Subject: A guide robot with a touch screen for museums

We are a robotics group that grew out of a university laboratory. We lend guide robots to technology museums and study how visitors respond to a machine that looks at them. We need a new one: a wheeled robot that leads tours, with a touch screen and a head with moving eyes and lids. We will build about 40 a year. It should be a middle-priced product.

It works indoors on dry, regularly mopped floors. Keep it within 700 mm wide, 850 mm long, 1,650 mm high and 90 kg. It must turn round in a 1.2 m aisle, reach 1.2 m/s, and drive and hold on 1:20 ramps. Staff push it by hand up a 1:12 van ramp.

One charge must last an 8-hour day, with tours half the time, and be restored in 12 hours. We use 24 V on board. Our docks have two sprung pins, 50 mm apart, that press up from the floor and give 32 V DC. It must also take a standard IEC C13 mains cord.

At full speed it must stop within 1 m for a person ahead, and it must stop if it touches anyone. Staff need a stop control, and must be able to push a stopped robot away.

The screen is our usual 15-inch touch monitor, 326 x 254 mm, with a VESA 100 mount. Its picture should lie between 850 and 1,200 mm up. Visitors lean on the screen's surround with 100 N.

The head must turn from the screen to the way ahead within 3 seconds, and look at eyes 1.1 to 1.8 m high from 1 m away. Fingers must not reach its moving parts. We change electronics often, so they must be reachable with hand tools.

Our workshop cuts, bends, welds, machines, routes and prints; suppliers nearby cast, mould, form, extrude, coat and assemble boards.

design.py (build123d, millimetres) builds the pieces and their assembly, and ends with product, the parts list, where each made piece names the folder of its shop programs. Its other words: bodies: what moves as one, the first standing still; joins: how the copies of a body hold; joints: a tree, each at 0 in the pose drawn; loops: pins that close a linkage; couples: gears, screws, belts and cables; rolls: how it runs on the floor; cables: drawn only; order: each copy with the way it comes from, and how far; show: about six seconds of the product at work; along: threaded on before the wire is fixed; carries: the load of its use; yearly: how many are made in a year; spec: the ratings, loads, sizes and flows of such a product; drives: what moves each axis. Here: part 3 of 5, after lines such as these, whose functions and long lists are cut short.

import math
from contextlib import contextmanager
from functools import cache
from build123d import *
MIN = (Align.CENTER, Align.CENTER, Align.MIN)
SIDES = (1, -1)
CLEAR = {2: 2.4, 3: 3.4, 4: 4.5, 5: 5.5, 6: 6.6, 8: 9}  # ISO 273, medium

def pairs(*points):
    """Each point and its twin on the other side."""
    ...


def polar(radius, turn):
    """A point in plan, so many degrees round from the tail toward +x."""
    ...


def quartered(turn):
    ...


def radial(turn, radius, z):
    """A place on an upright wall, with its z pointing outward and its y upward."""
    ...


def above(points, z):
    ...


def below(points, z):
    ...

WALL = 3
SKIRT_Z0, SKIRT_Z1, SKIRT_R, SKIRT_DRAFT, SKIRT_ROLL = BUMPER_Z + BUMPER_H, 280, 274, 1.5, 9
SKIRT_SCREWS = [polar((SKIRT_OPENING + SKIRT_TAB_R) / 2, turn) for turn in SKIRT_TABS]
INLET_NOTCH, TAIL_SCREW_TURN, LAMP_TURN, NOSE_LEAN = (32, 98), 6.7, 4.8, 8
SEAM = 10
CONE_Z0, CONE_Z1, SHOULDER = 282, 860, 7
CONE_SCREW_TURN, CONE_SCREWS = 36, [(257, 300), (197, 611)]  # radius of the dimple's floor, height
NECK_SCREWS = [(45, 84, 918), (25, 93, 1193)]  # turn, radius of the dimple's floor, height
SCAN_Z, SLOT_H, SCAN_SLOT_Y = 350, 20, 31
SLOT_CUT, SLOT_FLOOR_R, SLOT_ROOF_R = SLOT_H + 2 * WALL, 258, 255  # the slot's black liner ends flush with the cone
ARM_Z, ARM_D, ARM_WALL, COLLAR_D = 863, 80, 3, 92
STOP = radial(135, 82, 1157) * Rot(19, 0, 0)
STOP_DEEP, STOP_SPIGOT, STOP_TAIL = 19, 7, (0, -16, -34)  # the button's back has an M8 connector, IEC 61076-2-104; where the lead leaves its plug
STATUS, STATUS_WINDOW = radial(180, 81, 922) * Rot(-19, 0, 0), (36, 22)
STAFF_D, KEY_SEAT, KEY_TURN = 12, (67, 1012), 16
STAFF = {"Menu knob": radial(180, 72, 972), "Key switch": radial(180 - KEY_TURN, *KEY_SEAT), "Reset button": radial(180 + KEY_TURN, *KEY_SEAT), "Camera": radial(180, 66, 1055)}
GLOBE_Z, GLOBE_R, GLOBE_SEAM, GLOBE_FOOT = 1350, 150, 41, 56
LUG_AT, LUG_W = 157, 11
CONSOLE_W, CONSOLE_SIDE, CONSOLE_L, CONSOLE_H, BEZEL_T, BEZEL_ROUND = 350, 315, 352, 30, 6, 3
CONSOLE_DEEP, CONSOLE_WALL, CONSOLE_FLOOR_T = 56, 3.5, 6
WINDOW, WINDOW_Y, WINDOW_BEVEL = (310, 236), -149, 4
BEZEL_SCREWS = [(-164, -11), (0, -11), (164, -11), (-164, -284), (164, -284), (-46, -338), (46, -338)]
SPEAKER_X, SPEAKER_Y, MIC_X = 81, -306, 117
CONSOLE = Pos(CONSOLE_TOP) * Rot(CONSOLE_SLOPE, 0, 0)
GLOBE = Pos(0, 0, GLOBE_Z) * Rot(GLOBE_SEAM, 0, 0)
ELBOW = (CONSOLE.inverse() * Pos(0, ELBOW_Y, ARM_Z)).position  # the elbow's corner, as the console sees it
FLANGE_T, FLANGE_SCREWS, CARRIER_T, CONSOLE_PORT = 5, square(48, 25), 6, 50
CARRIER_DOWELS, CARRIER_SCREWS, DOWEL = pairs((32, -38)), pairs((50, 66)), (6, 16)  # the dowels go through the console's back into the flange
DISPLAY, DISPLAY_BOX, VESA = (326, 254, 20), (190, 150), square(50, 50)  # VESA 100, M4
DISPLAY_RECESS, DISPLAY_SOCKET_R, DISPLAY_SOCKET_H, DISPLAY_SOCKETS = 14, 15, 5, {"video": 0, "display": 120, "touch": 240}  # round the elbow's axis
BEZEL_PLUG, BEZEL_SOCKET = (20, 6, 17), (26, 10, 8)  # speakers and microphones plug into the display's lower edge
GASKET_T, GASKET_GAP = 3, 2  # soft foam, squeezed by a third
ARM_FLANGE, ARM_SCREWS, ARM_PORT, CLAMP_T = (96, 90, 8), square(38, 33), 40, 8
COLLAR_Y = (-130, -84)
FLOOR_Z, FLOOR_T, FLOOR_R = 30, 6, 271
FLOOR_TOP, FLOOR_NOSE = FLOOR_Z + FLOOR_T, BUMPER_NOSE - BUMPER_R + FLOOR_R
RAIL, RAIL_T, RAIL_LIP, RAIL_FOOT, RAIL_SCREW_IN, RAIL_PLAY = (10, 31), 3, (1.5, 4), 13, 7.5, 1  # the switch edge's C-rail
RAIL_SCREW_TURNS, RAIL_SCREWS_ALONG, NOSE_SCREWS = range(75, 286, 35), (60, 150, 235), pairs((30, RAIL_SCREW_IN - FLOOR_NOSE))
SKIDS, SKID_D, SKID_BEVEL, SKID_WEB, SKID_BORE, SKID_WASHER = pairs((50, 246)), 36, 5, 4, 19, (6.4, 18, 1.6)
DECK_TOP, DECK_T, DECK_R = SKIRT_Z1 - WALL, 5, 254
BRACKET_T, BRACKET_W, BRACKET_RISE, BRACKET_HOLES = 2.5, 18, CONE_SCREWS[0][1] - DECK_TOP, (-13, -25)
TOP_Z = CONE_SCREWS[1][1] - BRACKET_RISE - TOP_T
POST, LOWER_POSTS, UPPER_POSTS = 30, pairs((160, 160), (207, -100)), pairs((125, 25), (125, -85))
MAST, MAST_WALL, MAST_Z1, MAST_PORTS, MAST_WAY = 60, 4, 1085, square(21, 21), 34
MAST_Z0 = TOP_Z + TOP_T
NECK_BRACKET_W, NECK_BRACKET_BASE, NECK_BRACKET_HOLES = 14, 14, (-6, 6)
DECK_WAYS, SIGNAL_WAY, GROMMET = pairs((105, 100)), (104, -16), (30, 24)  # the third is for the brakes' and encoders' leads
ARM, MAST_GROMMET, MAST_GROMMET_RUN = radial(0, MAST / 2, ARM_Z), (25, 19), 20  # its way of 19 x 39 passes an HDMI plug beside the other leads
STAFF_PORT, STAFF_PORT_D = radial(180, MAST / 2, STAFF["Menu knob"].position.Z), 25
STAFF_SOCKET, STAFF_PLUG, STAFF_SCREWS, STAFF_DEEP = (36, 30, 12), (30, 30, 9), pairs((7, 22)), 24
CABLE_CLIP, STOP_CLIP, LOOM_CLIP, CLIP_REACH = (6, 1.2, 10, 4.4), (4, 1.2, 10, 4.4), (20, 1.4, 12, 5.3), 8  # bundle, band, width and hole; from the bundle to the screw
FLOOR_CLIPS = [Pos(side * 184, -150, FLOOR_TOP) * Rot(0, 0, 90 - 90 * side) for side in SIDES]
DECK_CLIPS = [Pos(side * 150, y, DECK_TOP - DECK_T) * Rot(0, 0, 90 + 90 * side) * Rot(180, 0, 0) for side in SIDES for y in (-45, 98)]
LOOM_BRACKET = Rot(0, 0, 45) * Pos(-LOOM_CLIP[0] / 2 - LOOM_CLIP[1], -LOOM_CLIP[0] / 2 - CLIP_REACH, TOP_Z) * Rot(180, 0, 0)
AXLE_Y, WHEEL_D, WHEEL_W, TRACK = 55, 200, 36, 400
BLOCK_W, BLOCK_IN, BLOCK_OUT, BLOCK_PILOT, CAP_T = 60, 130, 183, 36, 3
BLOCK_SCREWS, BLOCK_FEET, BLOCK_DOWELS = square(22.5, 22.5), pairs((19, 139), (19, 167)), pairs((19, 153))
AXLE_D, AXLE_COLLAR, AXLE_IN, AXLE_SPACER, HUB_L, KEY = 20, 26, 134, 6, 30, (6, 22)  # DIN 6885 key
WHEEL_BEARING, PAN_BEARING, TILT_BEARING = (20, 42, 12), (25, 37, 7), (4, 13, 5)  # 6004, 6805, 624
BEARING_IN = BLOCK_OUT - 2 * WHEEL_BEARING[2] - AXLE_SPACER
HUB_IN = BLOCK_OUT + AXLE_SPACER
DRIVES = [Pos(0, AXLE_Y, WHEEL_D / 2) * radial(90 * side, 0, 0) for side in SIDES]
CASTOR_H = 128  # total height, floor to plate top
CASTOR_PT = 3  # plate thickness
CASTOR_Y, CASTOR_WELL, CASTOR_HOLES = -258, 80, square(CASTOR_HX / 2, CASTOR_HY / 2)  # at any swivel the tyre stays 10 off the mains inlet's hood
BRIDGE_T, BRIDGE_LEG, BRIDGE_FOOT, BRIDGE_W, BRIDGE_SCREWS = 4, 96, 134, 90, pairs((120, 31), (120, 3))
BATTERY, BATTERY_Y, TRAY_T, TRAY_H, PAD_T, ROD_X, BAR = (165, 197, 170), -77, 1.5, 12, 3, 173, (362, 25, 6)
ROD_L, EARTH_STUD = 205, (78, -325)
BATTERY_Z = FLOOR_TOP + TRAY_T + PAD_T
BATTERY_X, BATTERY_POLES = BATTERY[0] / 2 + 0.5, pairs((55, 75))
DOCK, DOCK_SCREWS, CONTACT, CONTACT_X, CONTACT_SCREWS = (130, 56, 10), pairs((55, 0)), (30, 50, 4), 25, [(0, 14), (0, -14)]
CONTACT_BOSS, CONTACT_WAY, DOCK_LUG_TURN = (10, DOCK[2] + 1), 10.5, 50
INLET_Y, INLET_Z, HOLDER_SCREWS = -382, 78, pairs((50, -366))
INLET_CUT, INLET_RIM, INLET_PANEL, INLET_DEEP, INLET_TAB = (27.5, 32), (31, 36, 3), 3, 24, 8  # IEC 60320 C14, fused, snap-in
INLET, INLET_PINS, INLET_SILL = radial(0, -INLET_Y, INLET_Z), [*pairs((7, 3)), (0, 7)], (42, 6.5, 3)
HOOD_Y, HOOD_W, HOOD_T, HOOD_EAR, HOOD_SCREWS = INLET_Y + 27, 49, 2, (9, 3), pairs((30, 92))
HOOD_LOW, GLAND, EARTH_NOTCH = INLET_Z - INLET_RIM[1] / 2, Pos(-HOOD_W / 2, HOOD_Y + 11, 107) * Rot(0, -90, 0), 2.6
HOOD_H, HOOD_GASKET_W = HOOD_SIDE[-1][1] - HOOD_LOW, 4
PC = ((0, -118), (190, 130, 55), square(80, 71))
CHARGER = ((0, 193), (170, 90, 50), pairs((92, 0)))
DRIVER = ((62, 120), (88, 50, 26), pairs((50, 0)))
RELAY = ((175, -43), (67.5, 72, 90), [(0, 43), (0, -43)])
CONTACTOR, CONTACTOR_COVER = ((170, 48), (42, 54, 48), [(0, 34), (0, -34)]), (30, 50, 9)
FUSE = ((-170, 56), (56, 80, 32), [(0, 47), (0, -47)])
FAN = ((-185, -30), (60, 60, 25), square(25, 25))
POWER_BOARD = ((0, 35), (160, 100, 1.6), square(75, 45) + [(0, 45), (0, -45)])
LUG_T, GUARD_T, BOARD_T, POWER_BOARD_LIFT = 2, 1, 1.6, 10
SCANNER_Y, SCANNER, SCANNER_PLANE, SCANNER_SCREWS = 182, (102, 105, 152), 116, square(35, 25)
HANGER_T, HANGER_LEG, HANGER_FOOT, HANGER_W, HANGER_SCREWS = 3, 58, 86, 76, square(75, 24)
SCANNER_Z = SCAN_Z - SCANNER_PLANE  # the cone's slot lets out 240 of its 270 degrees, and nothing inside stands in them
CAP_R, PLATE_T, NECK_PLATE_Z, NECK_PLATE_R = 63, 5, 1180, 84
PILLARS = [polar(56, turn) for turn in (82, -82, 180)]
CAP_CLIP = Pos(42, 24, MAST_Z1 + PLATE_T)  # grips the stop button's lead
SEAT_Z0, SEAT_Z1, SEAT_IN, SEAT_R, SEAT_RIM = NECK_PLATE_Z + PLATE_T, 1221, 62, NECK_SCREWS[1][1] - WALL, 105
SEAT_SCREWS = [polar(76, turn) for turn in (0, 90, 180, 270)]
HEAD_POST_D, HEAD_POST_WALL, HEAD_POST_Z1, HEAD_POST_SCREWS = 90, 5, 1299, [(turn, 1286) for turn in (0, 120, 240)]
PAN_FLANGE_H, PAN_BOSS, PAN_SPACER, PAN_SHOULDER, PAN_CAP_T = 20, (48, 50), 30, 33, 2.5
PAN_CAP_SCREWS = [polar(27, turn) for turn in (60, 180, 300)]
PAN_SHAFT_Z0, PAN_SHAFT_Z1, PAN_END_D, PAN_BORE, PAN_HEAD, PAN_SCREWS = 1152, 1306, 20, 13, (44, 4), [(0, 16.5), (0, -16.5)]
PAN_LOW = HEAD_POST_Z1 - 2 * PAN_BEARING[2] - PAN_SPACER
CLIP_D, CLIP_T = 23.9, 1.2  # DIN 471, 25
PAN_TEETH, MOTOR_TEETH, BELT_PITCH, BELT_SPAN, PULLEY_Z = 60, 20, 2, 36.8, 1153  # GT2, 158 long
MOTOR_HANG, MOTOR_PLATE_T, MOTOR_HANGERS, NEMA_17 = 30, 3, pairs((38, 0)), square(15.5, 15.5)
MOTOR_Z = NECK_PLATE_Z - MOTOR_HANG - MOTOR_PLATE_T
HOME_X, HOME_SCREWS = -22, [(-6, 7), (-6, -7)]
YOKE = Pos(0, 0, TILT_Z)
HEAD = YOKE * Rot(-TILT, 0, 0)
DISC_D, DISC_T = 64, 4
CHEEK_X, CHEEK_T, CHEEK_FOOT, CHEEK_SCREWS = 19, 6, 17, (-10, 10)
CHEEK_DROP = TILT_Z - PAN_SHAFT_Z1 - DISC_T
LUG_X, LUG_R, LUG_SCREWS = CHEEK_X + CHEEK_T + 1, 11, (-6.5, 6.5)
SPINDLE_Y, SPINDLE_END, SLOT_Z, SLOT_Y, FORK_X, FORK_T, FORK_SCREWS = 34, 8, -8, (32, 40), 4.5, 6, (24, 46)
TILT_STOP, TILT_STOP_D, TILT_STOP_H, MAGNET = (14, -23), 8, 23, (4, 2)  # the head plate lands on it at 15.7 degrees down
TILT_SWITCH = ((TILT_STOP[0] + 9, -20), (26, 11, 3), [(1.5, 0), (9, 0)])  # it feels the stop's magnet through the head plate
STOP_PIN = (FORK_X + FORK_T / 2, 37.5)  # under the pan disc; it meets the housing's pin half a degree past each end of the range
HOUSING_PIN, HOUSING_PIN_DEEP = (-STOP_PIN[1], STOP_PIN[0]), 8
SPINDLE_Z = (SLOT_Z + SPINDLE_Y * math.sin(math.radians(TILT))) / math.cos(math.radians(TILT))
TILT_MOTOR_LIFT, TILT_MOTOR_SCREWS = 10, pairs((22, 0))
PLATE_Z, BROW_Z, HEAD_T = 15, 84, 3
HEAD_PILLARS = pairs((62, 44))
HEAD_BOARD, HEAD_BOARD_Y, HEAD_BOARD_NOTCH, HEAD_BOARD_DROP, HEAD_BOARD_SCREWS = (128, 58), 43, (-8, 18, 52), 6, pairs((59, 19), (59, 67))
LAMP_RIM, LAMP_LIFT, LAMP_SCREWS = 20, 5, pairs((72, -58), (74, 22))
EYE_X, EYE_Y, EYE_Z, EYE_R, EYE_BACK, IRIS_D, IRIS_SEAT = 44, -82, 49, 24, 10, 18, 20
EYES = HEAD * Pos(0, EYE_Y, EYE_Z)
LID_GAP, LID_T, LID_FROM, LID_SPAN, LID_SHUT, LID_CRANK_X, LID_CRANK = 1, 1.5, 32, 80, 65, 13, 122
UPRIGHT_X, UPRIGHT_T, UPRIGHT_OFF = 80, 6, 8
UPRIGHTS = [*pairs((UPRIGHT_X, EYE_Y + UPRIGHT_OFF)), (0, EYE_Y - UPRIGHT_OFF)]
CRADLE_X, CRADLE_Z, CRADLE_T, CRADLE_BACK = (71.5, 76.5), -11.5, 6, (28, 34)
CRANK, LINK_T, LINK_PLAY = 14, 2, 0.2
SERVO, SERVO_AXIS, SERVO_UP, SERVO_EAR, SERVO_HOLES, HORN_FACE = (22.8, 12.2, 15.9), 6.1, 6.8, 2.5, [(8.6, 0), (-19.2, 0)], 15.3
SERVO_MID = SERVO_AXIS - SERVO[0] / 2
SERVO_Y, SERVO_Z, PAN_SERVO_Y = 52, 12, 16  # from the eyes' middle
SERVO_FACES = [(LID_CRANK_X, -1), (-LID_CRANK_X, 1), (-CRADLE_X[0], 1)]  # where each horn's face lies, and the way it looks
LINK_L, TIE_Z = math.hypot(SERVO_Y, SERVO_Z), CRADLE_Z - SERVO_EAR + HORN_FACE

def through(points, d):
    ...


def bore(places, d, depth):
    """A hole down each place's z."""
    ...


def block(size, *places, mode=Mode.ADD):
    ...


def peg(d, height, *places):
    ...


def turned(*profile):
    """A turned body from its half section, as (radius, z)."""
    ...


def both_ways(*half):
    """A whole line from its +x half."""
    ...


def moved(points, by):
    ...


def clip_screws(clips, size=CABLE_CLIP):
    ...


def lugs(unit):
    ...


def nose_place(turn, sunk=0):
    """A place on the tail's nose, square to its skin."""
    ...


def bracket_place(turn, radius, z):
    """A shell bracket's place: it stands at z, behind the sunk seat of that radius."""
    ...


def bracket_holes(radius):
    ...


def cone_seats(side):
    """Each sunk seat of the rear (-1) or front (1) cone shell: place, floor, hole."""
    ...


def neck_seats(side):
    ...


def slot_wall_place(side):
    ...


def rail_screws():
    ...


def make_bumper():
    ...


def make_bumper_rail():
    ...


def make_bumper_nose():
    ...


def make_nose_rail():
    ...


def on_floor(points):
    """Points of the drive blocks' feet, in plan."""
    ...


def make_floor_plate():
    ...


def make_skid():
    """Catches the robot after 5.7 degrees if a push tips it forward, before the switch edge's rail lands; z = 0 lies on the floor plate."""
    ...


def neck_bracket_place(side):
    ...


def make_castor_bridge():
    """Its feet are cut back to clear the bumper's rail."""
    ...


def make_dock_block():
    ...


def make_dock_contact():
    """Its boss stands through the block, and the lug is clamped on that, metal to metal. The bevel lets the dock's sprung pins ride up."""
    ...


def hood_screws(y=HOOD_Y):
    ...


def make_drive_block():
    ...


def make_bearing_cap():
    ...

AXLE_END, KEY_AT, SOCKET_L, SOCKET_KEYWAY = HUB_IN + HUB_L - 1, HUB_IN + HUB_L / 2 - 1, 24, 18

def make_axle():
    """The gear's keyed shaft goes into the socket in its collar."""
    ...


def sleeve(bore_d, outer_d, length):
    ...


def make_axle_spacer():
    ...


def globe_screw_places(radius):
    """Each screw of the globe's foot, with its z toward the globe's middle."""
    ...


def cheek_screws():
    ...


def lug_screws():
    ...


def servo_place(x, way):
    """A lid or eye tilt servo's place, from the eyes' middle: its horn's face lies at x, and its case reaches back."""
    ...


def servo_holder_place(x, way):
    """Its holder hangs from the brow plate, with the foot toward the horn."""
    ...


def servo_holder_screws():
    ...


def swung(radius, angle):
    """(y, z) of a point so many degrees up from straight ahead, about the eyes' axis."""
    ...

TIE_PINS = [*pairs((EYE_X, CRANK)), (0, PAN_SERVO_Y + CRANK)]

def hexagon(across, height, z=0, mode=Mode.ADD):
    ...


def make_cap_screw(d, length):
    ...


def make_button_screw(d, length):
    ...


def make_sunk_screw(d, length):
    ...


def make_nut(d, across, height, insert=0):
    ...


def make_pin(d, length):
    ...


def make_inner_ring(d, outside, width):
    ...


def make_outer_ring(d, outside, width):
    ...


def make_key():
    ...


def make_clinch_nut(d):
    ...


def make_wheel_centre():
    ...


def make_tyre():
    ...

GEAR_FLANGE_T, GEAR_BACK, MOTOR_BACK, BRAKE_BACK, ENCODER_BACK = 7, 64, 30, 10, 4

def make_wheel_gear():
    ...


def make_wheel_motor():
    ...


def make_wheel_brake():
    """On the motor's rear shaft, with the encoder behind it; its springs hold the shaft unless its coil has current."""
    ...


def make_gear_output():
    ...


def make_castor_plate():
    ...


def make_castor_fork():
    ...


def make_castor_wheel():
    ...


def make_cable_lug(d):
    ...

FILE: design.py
def make_scanner():
    w, d, h = SCANNER
    with BuildPart() as scanner:
        with BuildSketch():
            RectangleRounded(w, d, 10)
        extrude(amount=SCANNER_PLANE - 24)
        block((40, 14, h - 10), (0, 7 - d / 2))
        bore(below(SCANNER_SCREWS, 0), 5, 9)
    return scanner.part


def make_scanner_optics():
    with BuildPart() as optics:
        turned((0, SCANNER_PLANE - 24), (32, SCANNER_PLANE - 24), (38, SCANNER[2] - 10), (47, SCANNER[2] - 10), (47, SCANNER[2] - 2), (45, SCANNER[2]), (0, SCANNER[2]))
    return optics.part


def make_mains_inlet():
    """IEC 60320 C14 with a fuse drawer; z = 0 is the back of its rim."""
    w, h = (size - 0.4 for size in INLET_CUT)
    floor = INLET_RIM[2] - 16.5
    with BuildPart() as inlet:
        with BuildSketch():
            RectangleRounded(*INLET_RIM[:2], 2)
        extrude(amount=INLET_RIM[2])
        with BuildSketch():
            RectangleRounded(w, h, 2.3)
        extrude(amount=-INLET_DEEP)
        with BuildSketch(Plane.XZ):  # the two snaps
            Polygon(*both_ways((w / 2 + 1, -INLET_PANEL - 0.1), (w / 2, -INLET_PANEL - 7))[::-1], align=None)
        extrude(amount=4, both=True)
        with BuildSketch(Plane.XY.offset(floor)) as mouth:
            with Locations((0, 5)):
                Rectangle(24.6, 16.6)
            chamfer(mouth.vertices().group_by(Axis.Y)[-1], 5)
        extrude(amount=16.5, mode=Mode.SUBTRACT)
        block((2, 4, 15), *above(INLET_PINS, floor))
        block((0.8, 6.3, INLET_TAB), *above(INLET_PINS, -INLET_DEEP - INLET_TAB))
        with BuildSketch(Plane.XY.offset(INLET_RIM[2])):  # the fuse drawer
            with Locations((0, -10.2)):
                Rectangle(24, 8)
                Rectangle(23, 7, mode=Mode.SUBTRACT)
        extrude(amount=-1.5, mode=Mode.SUBTRACT)
    return inlet.part


DISPLAY_BACK = CONSOLE_DEEP - CONSOLE_FLOOR_T - CARRIER_T - BEZEL_T - GASKET_GAP
SOUND = radial(0, DISPLAY[1] / 2, -DISPLAY[2] / 2)  # the floor of the bezel plug's socket


def make_display():
    """z = 0 is its face; supply, HDMI and USB plug in over the elbow, and the bezel's leads at its lower edge."""
    w, h, _ = BEZEL_PLUG
    with BuildPart() as display:
        block(DISPLAY, (0, 0, -DISPLAY[2]))
        block((*DISPLAY_BOX, DISPLAY_BACK - DISPLAY[2]), (0, 0, -DISPLAY_BACK))
        block((WINDOW[0] + 9, WINDOW[1] + 9, 2), (0, 0, -2), mode=Mode.SUBTRACT)
        with Locations((0, ELBOW.Y - WINDOW_Y, -DISPLAY_BACK)):
            block((60, 50, DISPLAY_RECESS), (0, 0), mode=Mode.SUBTRACT)
            block((15, 9, DISPLAY_SOCKET_H), *above([polar(DISPLAY_SOCKET_R, turn) for turn in DISPLAY_SOCKETS.values()], DISPLAY_RECESS - DISPLAY_SOCKET_H))
        block(BEZEL_SOCKET, SOUND)
        block((w + 0.2, h + 0.2, BEZEL_SOCKET[2]), SOUND, mode=Mode.SUBTRACT)
        block((BEZEL_SOCKET[0], 3.2, 4), SOUND * Pos(0, 0, 1), mode=Mode.SUBTRACT)  # the plug's latches catch here
        bore(below(VESA, -DISPLAY_BACK), 4, 9)
    return display.part


def make_bezel_plug():
    """z = 0 is its tip."""
    w = BEZEL_PLUG[0]
    with BuildPart() as plug:
        block(BEZEL_PLUG, (0, 0))
        with BuildSketch(Plane.XZ):  # the two latches
            Polygon(*both_ways((w / 2, 1.5), (w / 2 + 0.7, 4.9)), align=None)
        extrude(amount=1.5, both=True)
    return plug.part


def make_touch_glass():
    with BuildPart() as glass:
        block((WINDOW[0] + 6, WINDOW[1] + 6, 2), (0, 0, -2))
    return glass.part


def make_speaker():
    with BuildPart() as speaker:
        turned((0, -4), (8, -5), (22.5, -1), (22.5, 0), (25, 0), (25, -3), (13, -9), (13, -16), (0, -16))
    return speaker.part


def make_panel_unit(knob_d, knob_h):
    """A control that its nut draws against the cover; z = 0 is the cover's face, and its lead plugs in from the side."""
    with BuildPart() as unit:
        peg(STAFF_D, STAFF_DEEP - 6, (0, 0, 6 - STAFF_DEEP))
        block((8, 8, 6), (0, 0, -STAFF_DEEP))
        peg(STAFF_D + 4, 2, (0, 0))
        peg(knob_d, knob_h, (0, 0, 2))
        chamfer(unit.faces().sort_by(Axis.Z)[-1].edges(), 1)
    return unit.part


def make_staff_socket():
    """Shuts the mast's front port, mouth down; z = 0 is the mast's face."""
    w, h, deep = STAFF_PLUG
    with BuildPart() as socket:
        block(STAFF_SOCKET, (0, 0))
        block((26, 14, LUG_T), (0, STAFF_SCREWS[0][1] - 1))
        peg(STAFF_PORT_D - 0.4, MAST_WALL, (0, 0, -MAST_WALL))
        block((w + 0.2, h, deep + 0.2), (0, -20, 1.4), mode=Mode.SUBTRACT)
        through(STAFF_SCREWS, CLEAR[4])
    return socket.part


def make_staff_plug():
    with BuildPart() as plug:
        block(STAFF_PLUG, (0, -20, 1.5))
        block((8, 12, 3), (0, -22, 1.5 + STAFF_PLUG[2]))  # the latch's thumb pad
    return plug.part


def make_stop_button():
    with BuildPart() as button:
        turned((0, -STOP_DEEP), (10.5, -STOP_DEEP), (10.5, -9), (11, -9), (11, 0), (14, 0), (14, 5), (10, 11), (10, 14), (17, 17), (17, 26), (13, 30), (0, 31))
        peg(8, STOP_SPIGOT, (0, 0, -STOP_DEEP - STOP_SPIGOT))
    return button.part


def make_stop_plug():
    """Angled, with a coupling nut; it has the button's origin."""
    _, y, z = STOP_TAIL
    with BuildPart() as plug:
        peg(10, -STOP_DEEP - (z - 5), (0, 0, z - 5))
        peg(7, -y, Pos(0, 0, z) * Rot(90, 0, 0))
        bore([Pos(0, 0, -STOP_DEEP)], 8, STOP_SPIGOT + 1)
    return plug.part


def make_status_display():
    w, h = STATUS_WINDOW
    with BuildPart() as display:
        with BuildSketch():
            RectangleRounded(w + 5, h + 5, 4)
        extrude(amount=1.5)
        with BuildSketch():
            RectangleRounded(w - 0.4, h - 0.4, 3.5)
        extrude(amount=-14)
        block((w - 4, h - 6, 0.5), (0, 0, 1), mode=Mode.SUBTRACT)
    return display.part


def make_home_switch():
    with BuildPart() as switch:
        block((18, 20, 7), (-1, 0))
        through(HOME_SCREWS, CLEAR[3])
    return switch.part


def make_tilt_switch():
    with BuildPart() as switch:
        block(TILT_SWITCH[1], (0, 0))
        through(TILT_SWITCH[2], CLEAR[3])
    return switch.part


def make_pan_motor():
    """NEMA 17, with its driver under the rear cap."""
    with BuildPart() as motor:
        block((42.3, 42.3, 34), (0, 0, -34))
        chamfer(motor.edges().filter_by(Axis.Z), 4.5)
        block((36, 36, 11), (0, 0, -45))
        peg(22, 2, (0, 0))
        bore([Pos(0, 0, 2)], 5.1, 22)
        bore(above(NEMA_17, 0), 3, 4.5)
    return motor.part


def make_pan_motor_shaft():
    with BuildPart() as shaft:
        peg(5, 44, (0, 0, -20))
        block((1, 5, 20), (2.5, 0, 4), mode=Mode.SUBTRACT)
    return shaft.part


def pitch_radius(teeth):
    return teeth * BELT_PITCH / (2 * math.pi)


def make_pulley(teeth, shaft, hub):
    tip = pitch_radius(teeth) - 0.26
    with BuildPart() as pulley:
        with BuildSketch(Plane.XY.offset(8)):
            Circle(tip)
            with PolarLocations(tip - 0.2, teeth):
                Circle(0.55, mode=Mode.SUBTRACT)
        extrude(amount=7)
        peg(2 * tip + 3.8, 1, (0, 0, 7), (0, 0, 15))
        peg(hub, 7, (0, 0))
        through([(0, 0)], shaft)
        bore([radial(90, hub / 2, 3.5)], 3, hub / 2)
    return pulley.part


def make_set_screw():
    with BuildPart() as screw:
        turned((0, -5), (1.15, -5), (1.5, -4.64), (1.5, 0), (0, 0))
        hexagon(1.5, 2, -1.5, Mode.SUBTRACT)
    return screw.part


def make_belt():
    """Drawn from the land of its teeth to its back"""
    lean = math.degrees(math.asin((pitch_radius(PAN_TEETH) - pitch_radius(MOTOR_TEETH)) / BELT_SPAN))
    with BuildPart() as belt:
        for off, mode in ((0.4, Mode.ADD), (-0.25, Mode.SUBTRACT)):
            large, small = pitch_radius(PAN_TEETH) + off, pitch_radius(MOTOR_TEETH) + off
            (a, b), (c, d) = pairs(polar(large, 90 - lean)), moved(pairs(polar(small, 90 - lean)), (0, -BELT_SPAN))
            with BuildSketch():
                with BuildLine():
                    ThreePointArc(a, (0, large), b)
                    Line(b, d)
                    ThreePointArc(d, (0, -BELT_SPAN - small), c)
                    Line(c, a)
                make_face()
            extrude(amount=3, both=True, mode=mode)
    return belt.part


def make_tilt_motor():
    with BuildPart() as motor:
        with BuildSketch() as flange:
            Polygon((31, 0), (0, 24), (-31, 0), (0, -24), align=None)
            fillet(flange.vertices().filter_by(lambda v: abs(v.X) > 1), 5)
            fillet(flange.vertices().filter_by(lambda v: abs(v.X) < 1), 18)
        extrude(amount=1.5)
        peg(36, 22, (0, 0))
        peg(16, 26, (0, 0))
        peg(10, 29, (0, 0))
        through([(0, 0)], 4.1)
        through(TILT_MOTOR_SCREWS, CLEAR[3])
    return motor.part


def make_tilt_spindle():
    """z = 0 is the cross hole in its end block."""
    with BuildPart() as spindle:
        block((SPINDLE_END, 7, 10), (0, 0, -3.5))
        peg(4, 76, (0, 0))
        bore([radial(90, SPINDLE_END / 2, 0)], 3, SPINDLE_END)
    return spindle.part


def make_servo():
    """z = 0 is the underside of its ears."""
    with BuildPart() as servo:
        block((SERVO[0], SERVO[1], SERVO[2] + SERVO_UP), (SERVO_MID, 0, -SERVO[2]))
        block((32.3, SERVO[1], SERVO_EAR), (SERVO_MID, 0))
        peg(11.6, 4, (0, 0, SERVO_UP))
        peg(5.6, 4, (-6.5, 0, SERVO_UP))
        bore([Pos(0, 0, SERVO_UP + 4)], 4.9, 6)
        through(SERVO_HOLES, 2.2)
    return servo.part


def make_servo_horn():
    """The output with its aluminium horn, which points along x."""
    with BuildPart() as horn:
        peg(4.8, 8, (0, 0, SERVO_UP - 2))
        with BuildSketch(Plane.XY.offset(HORN_FACE)):
            Circle(3.5)
            with Locations((CRANK / 2, 0)):
                SlotCenterToCenter(CRANK, 5.5)
        extrude(amount=-3)
        through([(CRANK, 0)], 2)
    return horn.part


def make_iris():
    with BuildPart() as iris:
        Sphere(EYE_R)
        with Locations((0, 0, IRIS_SEAT)):
            Cylinder(IRIS_D / 2, 10, align=MIN, mode=Mode.INTERSECT)
    return iris.part

# Where each copy lies, in the order of assembly
# Screws into metal and the pulleys' set screws go in with medium thread locker, except those of covers and terminals.
# Service: the cone shells open the deck, with the isolator and the fuses. After its six screws the skirt slides up the frame, past the shell brackets.
# A drive lifts out sideways after its four foot screws. For the batteries, the robot is tipped onto its skids and its tail screwed to two blocks;
# the castor bridge then comes off from above, and they slide out over the tray's low lip. The upper globe opens the head.
# The front neck opens the pan drive: its leads have slack to draw it off, and part at the staff plug and the stop plug.
# The bezel parts at its plug. After its four M5 screws the closed console lifts off its dowels, and the coil in the elbow gives a hand room for its three plugs.

AT, BODIES, JOINS, STEPS = {}, {"base": []}, [], [[]]
UP, DOWN, FRONT, REAR, HERE = (0, 0, 1), (0, 0, -1), (0, 1, 0), (0, -1, 0), Location()
FLIP = Rot(180, 0, 0)


def way_of(place, local=UP):
    return [round(v, 12) for v in (place * Pos(local)).position - place.position]


def point(place, *local):
    return list((place * Pos(*local or (0, 0, 0))).position)


def copy(piece, place, body="base"):
    AT.setdefault(piece, []).append(place)
    BODIES.setdefault(body, []).append(name := f"{piece}-{len(AT[piece])}")
    return name


def step(names, way=UP, travel=150, **words):
    STEPS[-1].append({"put": names, **(words or {"from": list(way), "travel": travel})})
    return names


def put(piece, *places, way=UP, travel=150, body="base", **words):
    return step([copy(piece, place, body) for place in places], way, travel, **words)


def fit(piece, places, body="base", travel=25, local=UP):
    """Screws, nuts and pins: each comes along its own axis."""
    ways = {}
    for place in places:
        ways.setdefault(tuple(round(v, 6) for v in way_of(place, local)), []).append(place)
    return [name for way, alike in ways.items() for name in put(piece, *alike, way=way, travel=travel, body=body)]


def join(how, host, names):
    JOINS.extend([name, host, how] for name in names)


@contextmanager
def group(name, way=UP, travel=200, **words):
    STEPS.append([])
    yield
    built = STEPS.pop()
    STEPS[-1].append({"group": name, "steps": built})
    step([f"@{name}"], way, travel, **words)


def at(frame, places):
    return [frame * place for place in places]


def bearing(size, place, inner_body, outer_body, way):
    return step([copy(f"Bearing {size} inner ring", place, inner_body), copy(f"Bearing {size} outer ring", place, outer_body)], way)


def lay_drive(frame, wheel):
    out, inward = way_of(frame), way_of(frame, DOWN)
    with group(f"{wheel} drive"):
        put("Drive block", frame)
        with group(f"{wheel} axle", out):
            axle, = put("Axle", frame, body=wheel)
            first = bearing(6004, frame * Pos(0, 0, BEARING_IN), wheel, "base", out)
            put("Axle spacer", frame * Pos(0, 0, BEARING_IN + WHEEL_BEARING[2]), way=out, body=wheel)
            second = bearing(6004, frame * Pos(0, 0, BLOCK_OUT - WHEEL_BEARING[2]), wheel, "base", out)
        join("press", axle, [first[0], second[0]])
        put("Bearing cap", frame * Pos(0, 0, BLOCK_OUT), way=out)
        fit("Button screw M5x12", at(frame, above(BLOCK_SCREWS, BLOCK_OUT + CAP_T)))
        put("Axle spacer", frame * Pos(0, 0, BLOCK_OUT), way=out, body=wheel)
        join("press", axle, fit("Wheel key", [frame * radial(90, AXLE_D / 2 - 3.5, KEY_AT)], wheel))
        step([copy("Wheel centre", frame, wheel), copy("Tyre", frame, wheel)], out)
        fit("Axle washer", [frame * Pos(0, 0, HUB_IN + HUB_L)], wheel)
        # The key carries the torque, and the wedge washers lock the end screw on either side of the robot
        fit("Wedge lock washer", [frame * Pos(0, 0, HUB_IN + HUB_L + 4)], wheel)
        fit("Button screw M8x20", [frame * Pos(0, 0, HUB_IN + HUB_L + 6.5)], wheel)
        step([copy("Wheel gear", frame), copy("Wheel motor", frame), copy("Wheel brake", frame), copy("Gear output", frame, wheel)], inward)
        for place in at(frame, below(BLOCK_SCREWS, BLOCK_IN - GEAR_FLANGE_T)):
            fit("Cap screw M5x16", [place])


CASTOR = Pos(0, CASTOR_Y, CASTOR_H)
CASTOR_FORK = CASTOR * Rot(0, 0, 90)
POLES = [Pos(x, y, BATTERY_Z + BATTERY[2] - 7) for x, y in pairs(*moved(BATTERY_POLES, (BATTERY_X, BATTERY_Y)))]
DOCK_Z, EARTH = FLOOR_Z - DOCK[2], Pos(*EARTH_STUD, FLOOR_TOP + 0.7) * Rot(0, 0, 120)
DOCK_LUGS = [Pos(side * CONTACT_X, AXLE_Y, DOCK_Z + CONTACT_BOSS[1]) * Rot(0, 0, side * DOCK_LUG_TURN) for side in SIDES]
FLAGS = at(INLET, above(INLET_PINS, -INLET_DEEP))


def lay_unit(piece, unit, z, side=1):
    x, y = side * unit[0][0], unit[0][1]
    put(piece, Pos(x, y, z))
    fit("Button screw M4x8", above(moved(unit[2], (x, y)), z + LUG_T))


def lay_clips(clips, piece="Cable clip", size=CABLE_CLIP):
    fit(piece, clips)
    fit("Button screw M4x8", clip_screws(clips, size))


def lay_floor():
    floor, = put("Floor plate", Pos(0, 0, FLOOR_Z))
    bridge_screws = moved(BRIDGE_SCREWS, (0, CASTOR_Y))
    join("press", floor, fit("Dowel 6x16", above(on_floor(BLOCK_DOWELS), FLOOR_Z)) + fit("Clinch nut M6", below(bridge_screws, FLOOR_Z)))
    step([copy("Bumper rail", HERE), copy("Bumper", HERE)])
    step([copy("Nose rail", HERE), copy("Bumper nose", HERE)], REAR)
    fit("Button screw M4x8", above(rail_screws() + NOSE_SCREWS, FLOOR_TOP + RAIL_T))
    fit("Skid", below(SKIDS, FLOOR_Z))
    fit("Large washer", below(SKIDS, FLOOR_Z - SKID_WEB))
    fit("Button screw M6x12", below(SKIDS, FLOOR_Z - SKID_WEB - SKID_WASHER[2]))
    for frame, wheel in zip(DRIVES, ("right wheel", "left wheel")):
        lay_drive(frame, wheel)
    fit("Button screw M8x20", below(on_floor(BLOCK_FEET), FLOOR_Z))
    with group("castor"):
        put("Castor bridge", Pos(0, CASTOR_Y, FLOOR_TOP))
        step([copy("Castor plate", CASTOR), copy("Castor fork", CASTOR_FORK, "castor fork"), copy("Castor wheel", CASTOR_FORK, "castor wheel")], DOWN)
        fit("Button screw M8x20", at(CASTOR, above(CASTOR_HOLES, BRIDGE_T)))
        fit("Lock nut M8", at(CASTOR, below(CASTOR_HOLES, -CASTOR_PT)))
    fit("Button screw M6x16", above(bridge_screws, FLOOR_TOP + BRIDGE_T))
    with group("dock contacts", DOWN):
        put("Dock block", Pos(0, AXLE_Y, DOCK_Z))
        put("Dock contact", *above(pairs((CONTACT_X, AXLE_Y)), DOCK_Z), way=DOWN)
        mounts = pairs(*moved(CONTACT_SCREWS, (CONTACT_X, AXLE_Y)))  # they carry no current
        fit("Sunk screw M4x20", below(mounts, DOCK_Z - CONTACT[2]))
        fit("Washer M4", above(mounts, FLOOR_Z))
        fit("Lock nut M4", above(mounts, FLOOR_Z + 0.8))
        for piece, z in (("Dock lug", 0), ("Washer M4", 1), ("Spring washer", 1.8), ("Button screw M4x10", 2.7)):
            fit(piece, [lug * Pos(0, 0, z) for lug in DOCK_LUGS])
    fit("Button screw M5x16", below(moved(DOCK_SCREWS, (0, AXLE_Y)), DOCK_Z))
    with group("mains inlet"):
        holder, = put("Inlet holder", HERE)
        join("press", holder, fit("Insert M4x8", [nose_place(side * TAIL_SCREW_TURN, WALL + 0.15) for side in SIDES]))
        join("press", holder, fit("Insert M3x6", hood_screws()))
        join("glue", holder, fit("Hood gasket", [Pos(0, HOOD_Y - GASKET_GAP, HOOD_LOW + HOOD_H / 2) * Rot(-90, 0, 0)]))
        inlet, = fit("Mains inlet", [INLET], travel=50)
        join("snap", holder, [inlet])
        join("press", inlet, fit("Flag terminal", FLAGS, local=DOWN))
        with group("inlet hood", FRONT, 60):
            put("Inlet hood", HERE)
            fit("Gland", [GLAND])
            fit("Gland nut", [GLAND * Pos(0, 0, -HOOD_T) * FLIP], travel=12)
        fit("Button screw M3x8", hood_screws(HOOD_Y + HOOD_EAR[1]))
        join("glue", holder, fit("Charge lamp", [nose_place(LAMP_TURN, 8.5)]))
    fit("Button screw M4x10", above(HOLDER_SCREWS, FLOOR_TOP + 5))
    lay_unit("Charger", CHARGER, FLOOR_TOP)
    for side in SIDES:
        lay_unit("Motor driver", DRIVER, FLOOR_TOP, side)
    rods = pairs((ROD_X, BATTERY_Y))
    tray, = put("Battery tray", Pos(0, BATTERY_Y, FLOOR_TOP) * Rot(0, 0, 90))
    fit("Clamp rod", above(rods, FLOOR_Z + ROD_L - 8))
    fit("Nut M6", below(rods, FLOOR_Z))
    fit("Nut M6", [place * Rot(0, 0, 90) for place in above(rods, FLOOR_TOP + TRAY_T)], travel=200)
    join("glue", tray, put("Battery pad", Pos(0, BATTERY_Y, FLOOR_TOP + TRAY_T), travel=250))
    put("Battery", *above(pairs((BATTERY_X, BATTERY_Y)), BATTERY_Z), travel=250)
    put("Battery bar", Pos(0, BATTERY_Y, BATTERY_Z + BATTERY[2]))
    fit("Lock nut M6", above(rods, BATTERY_Z + BATTERY[2] + BAR[2]))
    put("Cable lug", *POLES)
    put("Serrated washer", Pos(*EARTH_STUD, FLOOR_TOP), *(pole * Pos(0, 0, 1) for pole in POLES))
    put("Earth lug", EARTH)
    for pole in POLES:
        screw, = fit("Cap screw M6x10", [pole * Pos(0, 0, 1.7)])
        join("press", screw, fit("Pole boot", [pole]))
    fit("Cap screw M6x8", [EARTH * Pos(0, 0, 1)])
    lay_clips(FLOOR_CLIPS)
    put("Lower post", *above(LOWER_POSTS, FLOOR_TOP))
    fit("Button screw M8x20", below(LOWER_POSTS, FLOOR_Z))


def lay_clinched(piece, place, seats):
    """A bracket; a clinch nut is pressed in behind each seat after plating."""
    with group(f"{piece.lower()} {len(AT.get(piece, ())) + 1}", way_of(place), 40):
        bracket, = put(piece, place)
        join("press", bracket, fit("Clinch nut M5", [seat * Pos(0, 0, -BRACKET_T) * FLIP for seat in seats], travel=4))


def lay_brackets():
    """Both rows stand on the metal frame, so no formed wall lies between them."""
    for radius, z in CONE_SCREWS:
        for turn in quartered(CONE_SCREW_TURN):
            lay_clinched("Shell bracket", bracket_place(turn, radius, z - BRACKET_RISE), [radial(turn, radius - WALL, z)])
        fit("Button screw M5x8", above(bracket_holes(radius), z - BRACKET_RISE + BRACKET_T))


def lay_frame():
    with group("deck"):
        put("Deck", Pos(0, 0, DECK_TOP - DECK_T))
        put("Upper post", *above(UPPER_POSTS, DECK_TOP))
        fit("Button screw M8x20", below(UPPER_POSTS, DECK_TOP - DECK_T))
        put("Grommet", *above([*DECK_WAYS, SIGNAL_WAY], DECK_TOP - DECK_T))
        lay_clips(DECK_CLIPS)
    fit("Button screw M8x20", above(LOWER_POSTS, DECK_TOP))
    for piece, unit in (("Computer", PC), ("Safety relay", RELAY), ("Contactor", CONTACTOR), ("Fuse box", FUSE)):
        lay_unit(piece, unit, DECK_TOP)
    put("Fan", Pos(*FAN[0], DECK_TOP))
    put("Fan guard", Pos(*FAN[0], DECK_TOP + FAN[1][2]))
    fit("Cap screw M4x30", above(lugs(FAN), DECK_TOP + FAN[1][2] + GUARD_T), travel=40)
    put("Spacer M3x10", *above(lugs(POWER_BOARD), DECK_TOP))
    put("Power board", Pos(*POWER_BOARD[0], DECK_TOP + POWER_BOARD_LIFT))
    fit("Button screw M3x16", above(lugs(POWER_BOARD), DECK_TOP + POWER_BOARD_LIFT + BOARD_T))
    scanner = Pos(0, SCANNER_Y, SCANNER_Z)
    with group("scanner"):
        put("Scanner hanger", scanner * Pos(0, 0, -HANGER_T))
        step([copy("Scanner", scanner), copy("Scanner optics", scanner)])
        fit("Button screw M5x8", at(scanner, below(SCANNER_SCREWS, -HANGER_T)))
    fit("Button screw M5x8", above(moved(HANGER_SCREWS, (0, SCANNER_Y)), DECK_TOP + HANGER_T))
    with group("mast"):
        put("Top plate", Pos(0, 0, TOP_Z))
        put("Mast", Pos(0, 0, MAST_Z0))
        fit("Button screw M8x20", below(MAST_PORTS, TOP_Z))
        fit("Mast grommet", [ARM * Pos(0, 0, -MAST_WALL)])
        step([copy("Staff socket", STAFF_PORT), copy("Staff plug", STAFF_PORT)], FRONT)
        fit("Button screw M4x8", at(STAFF_PORT, above(STAFF_SCREWS, LUG_T)))
        seat = LOOM_BRACKET * radial(90, 0, BRACKET_RISE)
        lay_clinched("Shell bracket", LOOM_BRACKET, [seat])
        fit("Button screw M5x8", [LOOM_BRACKET * Pos(x, 0, BRACKET_T) for x in BRACKET_HOLES])
        clip = seat * Pos(-LOOM_CLIP[0] / 2 - CLIP_REACH, 0)
        fit("Loom clip", [clip])
        fit("Button screw M5x8", clip_screws([clip], LOOM_CLIP))
    fit("Button screw M8x20", above(UPPER_POSTS, MAST_Z0))
    lay_brackets()
    put("Skirt", HERE, travel=1100)
    fit("Flange screw M4x10", [nose_place(side * TAIL_SCREW_TURN) for side in SIDES])
    fit("Flange screw M5x16", above(SKIRT_SCREWS, SKIRT_Z1))
    turn, radius, z = NECK_SCREWS[0]
    for side in SIDES:
        lay_clinched("Neck bracket", neck_bracket_place(side), [radial(side * t, radius - WALL, z) for t in (turn, 180 - turn)])
    fit("Button screw M4x8", [neck_bracket_place(side) * Pos(x, 0, BRACKET_T) for side in SIDES for x in NECK_BRACKET_HOLES])
    with group("mast cap"):
        put("Mast cap", Pos(0, 0, MAST_Z1))
        put("Grommet", Pos(0, 0, MAST_Z1))
        lay_clips([CAP_CLIP], "Stop clip", STOP_CLIP)
        put("Neck pillar", *above(PILLARS, MAST_Z1 + PLATE_T))
        fit("Button screw M5x12", below(PILLARS, MAST_Z1))
    fit("Button screw M8x20", above(MAST_PORTS, MAST_Z1 + PLATE_T))


PAN_MOTOR = Pos(0, -BELT_SPAN, MOTOR_Z)


def lay_neck():
    with group("neck"):
        plate, = put("Neck plate", Pos(0, 0, NECK_PLATE_Z))
        join("weld", plate, put("Head post", Pos(0, 0, SEAT_Z0)))  # TIG fillet
        with group("pan bearings"):
            housing, = put("Pan housing", Pos(0, 0, HEAD_POST_Z1))
            join("press", housing, fit("Pin 3x14", above([HOUSING_PIN], HEAD_POST_Z1 - HOUSING_PIN_DEEP)))
            with group("pan shaft"):
                shaft, = put("Pan shaft", HERE, body="pan")
                with group("pan cap on its bearing", DOWN):
                    upper = bearing(6805, Pos(0, 0, HEAD_POST_Z1 - PAN_BEARING[2]), "pan", "base", DOWN)
                    put("Pan cap", Pos(0, 0, HEAD_POST_Z1))
                put("Pan spacer", Pos(0, 0, PAN_LOW + PAN_BEARING[2]), way=DOWN, body="pan")
                lower = bearing(6805, Pos(0, 0, PAN_LOW), "pan", "base", DOWN)
                join("snap", shaft, put("Circlip", Pos(0, 0, PAN_LOW - CLIP_T), way=DOWN, body="pan"))
            fit("Sunk screw M3x8", above(PAN_CAP_SCREWS, HEAD_POST_Z1 + PAN_CAP_T))
        join("press", shaft, [lower[0], upper[0]])
        fit("Sunk screw M3x8", [radial(turn, HEAD_POST_D / 2, z) for turn, z in HEAD_POST_SCREWS])
        put("Home switch", Pos(HOME_X, 0, NECK_PLATE_Z - 7), way=DOWN)
        fit("Button screw M3x12", below(moved(HOME_SCREWS, (HOME_X, 0)), NECK_PLATE_Z - 7))
        with group("pan pulley", DOWN):
            pulley, = put("Pan pulley", Pos(0, 0, PULLEY_Z), body="pan")
            join("glue", pulley, put("Home magnet", Pos(-17, 0, PULLEY_Z + 16), body="pan"))
        fit("Set screw M3x5", [radial(90, PAN_END_D / 2 + 5, PULLEY_Z + 3.5)], "pan")
        put("Spacer M4x30", *at(PAN_MOTOR, above(MOTOR_HANGERS, MOTOR_PLATE_T)), way=DOWN)
        with group("pan motor", path=[[0, -8, 0], [0, 0, -100]]):
            put("Motor plate", PAN_MOTOR)
            step([copy("Pan motor", PAN_MOTOR), copy("Pan motor shaft", PAN_MOTOR, "pan rotor")], DOWN)
            fit("Button screw M3x6", at(PAN_MOTOR, above(NEMA_17, MOTOR_PLATE_T)))
            put("Motor pulley", Pos(0, -BELT_SPAN, PULLEY_Z), body="pan rotor")
            fit("Set screw M3x5", [Pos(0, -BELT_SPAN) * radial(90, 7, PULLEY_Z + 3.5)], "pan rotor")
        put("Pan belt", Pos(0, 0, PULLEY_Z + 11.5), in_place="wound")
        fit("Washer M4", at(PAN_MOTOR, below(MOTOR_HANGERS, 0)))
        fit("Cap screw M4x40", at(PAN_MOTOR, below(MOTOR_HANGERS, -0.8)), travel=45)
    fit("Button screw M5x12", above(PILLARS, SEAT_Z0))
    with group("lower globe"):
        put("Globe seat", HERE)
        put("Lower globe", GLOBE * Rot(0, 180, 0))
        fit("Button screw M4x12", globe_screw_places(GLOBE_R - WALL - 0.05))
    for place in below(SEAT_SCREWS, NECK_PLATE_Z):
        fit("Button screw M4x16", [place])


HEAD_UP, HEAD_DOWN, HEAD_BACK = way_of(HEAD), way_of(HEAD, DOWN), way_of(HEAD, FRONT)
EYE_SERVO = EYES * Pos(0, PAN_SERVO_Y, CRADLE_Z - SERVO_EAR) * Rot(0, 0, -90)
SPINDLE = HEAD * Pos(0, SPINDLE_Y, SPINDLE_Z)


def link_end(x, way, angle, at_servo):
    """A link's pin on the horn's face, or on the crank that it drives; its z points the way the horn looks."""
    y, z = swung(CRANK, angle)
    return EYES * Location(Plane((x, y + SERVO_Y * at_servo, z + SERVO_Z * at_servo), (0, SERVO_Y, SERVO_Z), (way, 0, 0)))


def lay_servo(x, way, angle, axis):
    """A servo in its holder, with the link on its horn."""
    servo = EYES * servo_place(x, way)
    put("Servo holder", HEAD * servo_holder_place(x, way), body="head")
    step([copy("Servo", servo, "head"), copy("Servo horn", servo * Rot(0, 0, -way * angle), f"{axis} horn")], (way, 0, 0))
    fit("Cap screw M2x5", at(servo, above(SERVO_HOLES, SERVO_EAR)), "head")
    put("Link", link_end(x, way, angle, 0) * Pos(0, 0, LINK_PLAY / 2), way=(way, 0, 0), body=f"{axis} link")
    fit("Link screw", [link_end(x, way, angle, 1) * Pos(0, 0, LINK_T + LINK_PLAY)], f"{axis} horn")


def lay_eyes():
    top = BROW_Z + HEAD_T
    stand = lambda x, way: EYES * Location(Plane((x, 0, 0), (0, way, 0), (way, 0, 0)))
    put("Brow plate", HEAD * Pos(0, 0, BROW_Z), body="head")
    middle, = put("Upright", stand(0, -1), way=HEAD_DOWN, body="head")
    fit("Button screw M3x8", at(HEAD, above(UPRIGHTS[2:], top)), "head")
    join("press", middle, fit("Pin 3x30", [EYES * radial(90, -15, 0)], "head", 40))
    for side, lid in zip(SIDES, ("left lid", "right lid")):
        with group(lid, (side, 0, 0)):
            lay_servo(side * LID_CRANK_X, -side, LID_CRANK, lid)
            with group(f"{lid} with its insert", (side, 0, 0)):
                shell, = put(lid.capitalize(), EYES * Pos(side * EYE_X, 0), body=lid)
                join("press", shell, fit("Insert M2x4", [link_end(side * LID_CRANK_X, -side, LID_CRANK, 0)], lid))
            fit("Link screw", [link_end(side * LID_CRANK_X, -side, LID_CRANK, 0) * Pos(0, 0, LINK_T + LINK_PLAY)], lid)
    with group("eyes", way_of(HEAD, (0, 0.7, -0.7))):
        cradle, = put("Eye cradle", EYES, body="cradle")
        step([copy("Servo", EYE_SERVO, "cradle"), copy("Servo horn", EYE_SERVO * Rot(0, 0, 180), "eye pan horn")], HEAD_DOWN)
        fit("Tapping screw 2.2x8", at(EYE_SERVO, below(SERVO_HOLES, 0)), "cradle")
        with group("eye tilt servo", HEAD_BACK):
            lay_servo(*SERVO_FACES[2], 90, "eye tilt")
        join("glue", cradle, fit("Crank pin", [link_end(*SERVO_FACES[2], 90, 0) * Pos(0, 0, LINK_T + LINK_PLAY)], "cradle"))
        for side, eye in zip(SIDES, ("left eye", "right eye")):
            place = EYES * Pos(side * EYE_X, 0)
            ball, = put("Eyeball", place, way=way_of(HEAD, REAR), body=eye)
            join("glue", ball, fit("Pin 3x28", [place * Pos(0, 0, 5) * FLIP], eye, 40))
            join("press", ball, fit("Insert M2x4", [place * Pos(0, CRANK, TIE_Z)], eye, 6))
            join("glue", ball, fit("Iris", [place * Rot(90, 0, 0)], eye))
        put("Tie bar", EYES * Pos(0, 0, TIE_Z + LINK_PLAY / 2), way=way_of(HEAD, (0, 0.6, 0.8)), body="tie bar")
        for place, body in zip(above(TIE_PINS, TIE_Z + LINK_T + LINK_PLAY), ("left eye", "right eye", "eye pan horn")):
            fit("Link screw", [EYES * place], body)
    for side in SIDES:
        outer, = put("Upright", stand(side * UPRIGHT_X, 1), way=(side, 0, 0), body="head")
        join("press", outer, fit("Pin 3x14", [EYES * radial(90 * side, UPRIGHT_X + UPRIGHT_T / 2 - 14, 0)], "head"))
    fit("Button screw M3x6", at(HEAD, above(servo_holder_screws(), top)), "head")
    put("Head pillar", *at(HEAD, above(HEAD_PILLARS, PLATE_Z + HEAD_T)), way=HEAD_DOWN, body="head")
    fit("Button screw M3x8", at(HEAD, above(UPRIGHTS[:2] + HEAD_PILLARS, top)), "head")
    fit("Spacer M3x5", at(HEAD, above(LAMP_SCREWS, top)), "head")
    fit("Lamp board", [HEAD * Pos(0, 0, top + LAMP_LIFT)], "head")
    fit("Button screw M3x10", at(HEAD, above(LAMP_SCREWS, top + LAMP_LIFT + BOARD_T)), "head")


HEAD_BOARD_AT = HEAD * Pos(0, 0, PLATE_Z - HEAD_BOARD_DROP) * Rot(0, 180, 0)


def lay_head():
    top, under = PLATE_Z + HEAD_T, -CHEEK_DROP - DISC_T
    with group("head", way_of(GLOBE), 300):
        lay_eyes()
        with group("head plate", HEAD_DOWN):
            put("Head plate", HEAD * Pos(0, 0, PLATE_Z), body="head")
            for side in SIDES:
                place = HEAD * radial(-90 * side, -LUG_X, 0)
                with group(f"tilt lug {side}", HEAD_DOWN):
                    lug, = put("Tilt lug", place, body="head")
                    join("press", lug, bearing(624, place * Pos(0, 0, -TILT_BEARING[2]), "pan", "head", (-side, 0, 0))[1:])
            fit("Button screw M3x8", at(HEAD, above(lug_screws(), top)), "head")
            fit("Tilt switch", [HEAD * Pos(*TILT_SWITCH[0], top)], "head")
            fit("Button screw M3x6", at(HEAD, above(lugs(TILT_SWITCH), top + TILT_SWITCH[1][2])), "head")
            motor = HEAD * Pos(0, SPINDLE_Y, top + TILT_MOTOR_LIFT)
            fit("Spacer M3x10", at(motor, above(TILT_MOTOR_SCREWS, -TILT_MOTOR_LIFT)), "head")
            step([copy("Tilt motor", motor, "head"), copy("Tilt spindle", SPINDLE, "tilt spindle")], HEAD_UP)
            fit("Button screw M3x16", at(motor, above(TILT_MOTOR_SCREWS, 1.5)), "head")
        fit("Button screw M3x8", at(HEAD, below(UPRIGHTS + HEAD_PILLARS, PLATE_Z)), "head")
        fit("Spacer M3x6", at(HEAD, below(HEAD_BOARD_SCREWS, PLATE_Z)), "head")
        fit("Head board", [HEAD_BOARD_AT], "head")
        fit("Button screw M3x12", at(HEAD_BOARD_AT, above(HEAD_BOARD_SCREWS, BOARD_T)), "head")
        with group("yoke", DOWN):
            disc, = put("Pan disc", YOKE * Pos(0, 0, under), body="pan")
            join("press", disc, put("Cable bush", YOKE * Pos(0, 0, under), body="pan") + fit("Pin 3x8", at(YOKE, below([STOP_PIN], -CHEEK_DROP)), "pan"))
            put("Cheek", *(YOKE * radial(90 * side, CHEEK_X, 0) for side in SIDES), body="pan")
            put("Slotted lug", YOKE * radial(90, FORK_X, 0), body="pan")
            fit("Sunk screw M3x8", at(YOKE, below(cheek_screws(), under)), "pan")
            stop, = put("Tilt stop", YOKE * Pos(*TILT_STOP, -CHEEK_DROP), body="pan")
            fit("Sunk screw M3x12", at(YOKE, below([TILT_STOP], under)), "pan")
            join("glue", stop, put("Home magnet", YOKE * Pos(*TILT_STOP, TILT_STOP_H - CHEEK_DROP - MAGNET[1]), body="pan"))
        fit("Cap screw M4x12", [YOKE * radial(90 * side, LUG_X + TILT_BEARING[2], 0) for side in SIDES], "pan")
        fit("Spindle screw", [SPINDLE * radial(90, SPINDLE_END / 2, 0)], "tilt spindle")
    fit("Cap screw M4x8", at(YOKE, above(PAN_SCREWS, -CHEEK_DROP)), "pan", 10)
    put("Upper globe", GLOBE, way=way_of(GLOBE), travel=200)
    lugs_at = [polar(LUG_AT, 90 * k) for k in range(4)]
    fit("Cap screw M3x10", at(GLOBE, above(lugs_at, WALL)))
    for place in at(GLOBE, below(lugs_at, -WALL)):
        fit("Lock nut M3", [place], travel=10)


RISER = CONSOLE * Pos(0, ELBOW.Y, -CONSOLE_DEEP)
SCREEN = CONSOLE * Pos(0, WINDOW_Y, -BEZEL_T - GASKET_GAP)


def lay_console():
    with group("arm", path=[[0, 0, -120], [0, -300, 0]]):
        flange, = put("Arm flange", ARM)
        tube, = put("Arm tube", ARM * Pos(0, 0, ARM_FLANGE[2]), way=REAR)
        riser, = put("Riser tube", RISER * Pos(0, 0, -FLANGE_T) * Rot(0, 180, 0), way=way_of(CONSOLE))
        top, = put("Console flange", RISER * Pos(0, 0, -FLANGE_T), way=way_of(CONSOLE))
        JOINS.extend([a, b, "weld"] for a, b in ((flange, tube), (tube, riser), (riser, top)))  # TIG
        join("glue", tube, put("Arm collar", Pos(0, COLLAR_Y[0], ARM_Z) * Rot(0, -90, 0), in_place="wound"))
    put("Arm clamp", radial(180, MAST / 2, ARM_Z), path=[[0, 0, -120], [0, 200, 0]])
    # Flange and clamp overhang the mast: their four screws are tightened crosswise to 2.5 N m, no more, with thread locker
    fit("Cap screw M6x75", at(radial(180, MAST / 2, ARM_Z), above(ARM_SCREWS, CLAMP_T)), travel=80)
    out = way_of(CONSOLE)
    with group("console", out, 250):
        back, = put("Console back", CONSOLE)
        join("press", back, fit("Insert M3x6", at(CONSOLE, above(BEZEL_SCREWS, -BEZEL_T))))
        with group("display", out):
            display = step([copy("Display", SCREEN), copy("Touch glass", SCREEN)])
            with group("display carrier", way_of(CONSOLE, DOWN)):
                carrier, = put("Display carrier", RISER * Pos(0, 0, CONSOLE_FLOOR_T))
                join("press", carrier, fit("Dowel 6x16", at(RISER, above(CARRIER_DOWELS, CONSOLE_FLOOR_T + CARRIER_T - DOWEL[1]))))
            fit("Sunk screw M4x12", at(SCREEN, below(VESA, -DISPLAY_BACK - CARRIER_T)))
            join("glue", display[0], put("Display gasket", SCREEN, way=out))
        fit("Washer M4", at(RISER, below(CARRIER_SCREWS, 0)))
        fit("Button screw M4x12", at(RISER, below(CARRIER_SCREWS, -0.8)))
        join("snap", display[0], fit("Bezel plug", [SCREEN * SOUND], travel=15))
        with group("bezel", out):
            bezel, = put("Bezel", CONSOLE)
            join("glue", bezel, fit("Speaker", at(CONSOLE, above(pairs((SPEAKER_X, SPEAKER_Y)), -BEZEL_T)), local=DOWN))
            join("glue", bezel, fit("Microphone", at(CONSOLE, below(pairs((MIC_X, SPEAKER_Y)), -BEZEL_T))))
        fit("Sunk screw M3x12", at(CONSOLE, above(BEZEL_SCREWS, 0)))
    for place in at(RISER, below(FLANGE_SCREWS, -FLANGE_T)):
        fit("Button screw M5x16", [place])


FORMED_PLAY = Pos(0, 0, 0.15)  # the free side of a formed wall stands this much higher in a small seat


def neck_screws(side):
    return [place * FORMED_PLAY for place, *_ in neck_seats(side)[:4]]

def lay_covers():
    strips = [Rot(0, 0, turn) * Pos(0, SEAM / 2) * Rot(90, 0, 0) for turn in (0, 180)]
    with group("rear neck", REAR):
        neck, = put("Rear neck", HERE)
        join("glue", neck, put("Neck strip", *strips, way=FRONT))
    fit("Flange screw M5x8", neck_screws(-1)[:2])
    fit("Flange screw M5x16", neck_screws(-1)[2:])
    join("glue", neck, put("Waist ring", Pos(0, 0, CONE_Z1), way=FRONT, travel=250))
    lay_console()
    with group("rear cone", REAR, 450):
        cone, = put("Rear cone", HERE)
        join("glue", cone, put("Cone strip", *strips, way=FRONT))
    with group("front cone", FRONT, 300):
        cone, = put("Front cone", HERE)
        with group("slot liner", FRONT, 300):
            plates = put("Slot floor", Pos(0, 0, SCAN_Z - SLOT_CUT / 2))
            walls = put("Slot wall", *(slot_wall_place(side) for side in SIDES))
            plates = plates + put("Slot roof", Pos(0, 0, SCAN_Z + SLOT_H / 2))
        for host in (*walls, cone):
            join("glue", host, plates)  # solvent cement
    fit("Flange screw M5x8", [place for side in SIDES for place, *_ in cone_seats(side)])
    with group("front neck", FRONT):
        front, = put("Front neck", HERE)
        join("glue", front, fit("Status display", [STATUS * FORMED_PLAY]))
        fit("Stop button", [STOP * FORMED_PLAY])
        fit("Panel nut M22", [STOP * Pos(0, 0, -WALL) * FLIP])
        fit("Stop plug", [STOP * FORMED_PLAY], local=DOWN)
        for piece, seat in STAFF.items():
            fit(piece, [seat * FORMED_PLAY], travel=40)
            fit("Panel nut M12", [seat * Pos(0, 0, -WALL) * FLIP])
    fit("Flange screw M5x8", neck_screws(1)[:2])
    fit("Flange screw M5x16", neck_screws(1)[2:])


for lay in (lay_floor, lay_frame, lay_neck, lay_head, lay_covers):
    lay()


def placed(piece, shape):
    return [place * shape for place in AT[piece]]


if __name__ == "__main__":
    assembly = Compound(children=[
        *placed("Floor plate", make_floor_plate()),  # Floor plate
        *placed("Dowel 6x16", make_pin(*DOWEL)),  # Dowel 6x16
        *placed("Clinch nut M6", make_clinch_nut(6)),  # Clinch nut M6
        *placed("Bumper rail", make_bumper_rail()),  # Bumper rail
        *placed("Bumper", make_bumper()),  # Bumper
        *placed("Nose rail", make_nose_rail()),  # Nose rail
        *placed("Bumper nose", make_bumper_nose()),  # Bumper nose
        *placed("Skid", make_skid()),  # Skid
        *placed("Drive block", make_drive_block()),  # Drive block
        *placed("Axle", make_axle()),  # Axle
        *placed("Bearing 6004 inner ring", make_inner_ring(*WHEEL_BEARING)),  # Bearing 6004 inner ring
        *placed("Bearing 6004 outer ring", make_outer_ring(*WHEEL_BEARING)),  # Bearing 6004 outer ring
        *placed("Axle spacer", make_axle_spacer()),  # Axle spacer
        *placed("Bearing cap", make_bearing_cap()),  # Bearing cap
        *placed("Button screw M5x12", make_button_screw(5, 12)),  # Button screw M5x12
        *placed("Wheel key", make_key()),  # Wheel key
        *placed("Wheel centre", make_wheel_centre()),  # Wheel centre
        *placed("Tyre", make_tyre()),  # Tyre
        *placed("Axle washer", sleeve(8.4, 23, 4)),  # Axle washer
        *placed("Wedge lock washer", sleeve(8.7, 13.5, 2.5)),  # Wedge lock washer
        *placed("Button screw M8x20", make_button_screw(8, 20)),  # Button screw M8x20
        *placed("Wheel gear", make_wheel_gear()),  # Wheel gear
        *placed("Wheel motor", make_wheel_motor()),  # Wheel motor
        *placed("Wheel brake", make_wheel_brake()),  # Wheel brake
        *placed("Gear output", make_gear_output()),  # Gear output
        *placed("Cap screw M5x16", make_cap_screw(5, 16)),  # Cap screw M5x16
        *placed("Castor bridge", make_castor_bridge()),  # Castor bridge
        *placed("Castor plate", make_castor_plate()),  # Castor plate
        *placed("Castor fork", make_castor_fork()),  # Castor fork
        *placed("Castor wheel", make_castor_wheel()),  # Castor wheel
        *placed("Lock nut M8", make_nut(8, 13, 6.8, 2.4)),  # Lock nut M8
        *placed("Button screw M6x16", make_button_screw(6, 16)),  # Button screw M6x16
        *placed("Dock block", make_dock_block()),  # Dock block
        *placed("Dock contact", make_dock_contact()),  # Dock contact
        *placed("Sunk screw M4x20", make_sunk_screw(4, 20)),  # Sunk screw M4x20
        *placed("Dock lug", make_cable_lug(4)),  # Dock lug
        *placed("Spring washer", sleeve(4.1, 7.6, 0.9)),  # Spring washer
        *placed("Lock nut M4", make_nut(4, 7, 3.2, 1.8)),  # Lock nut M4
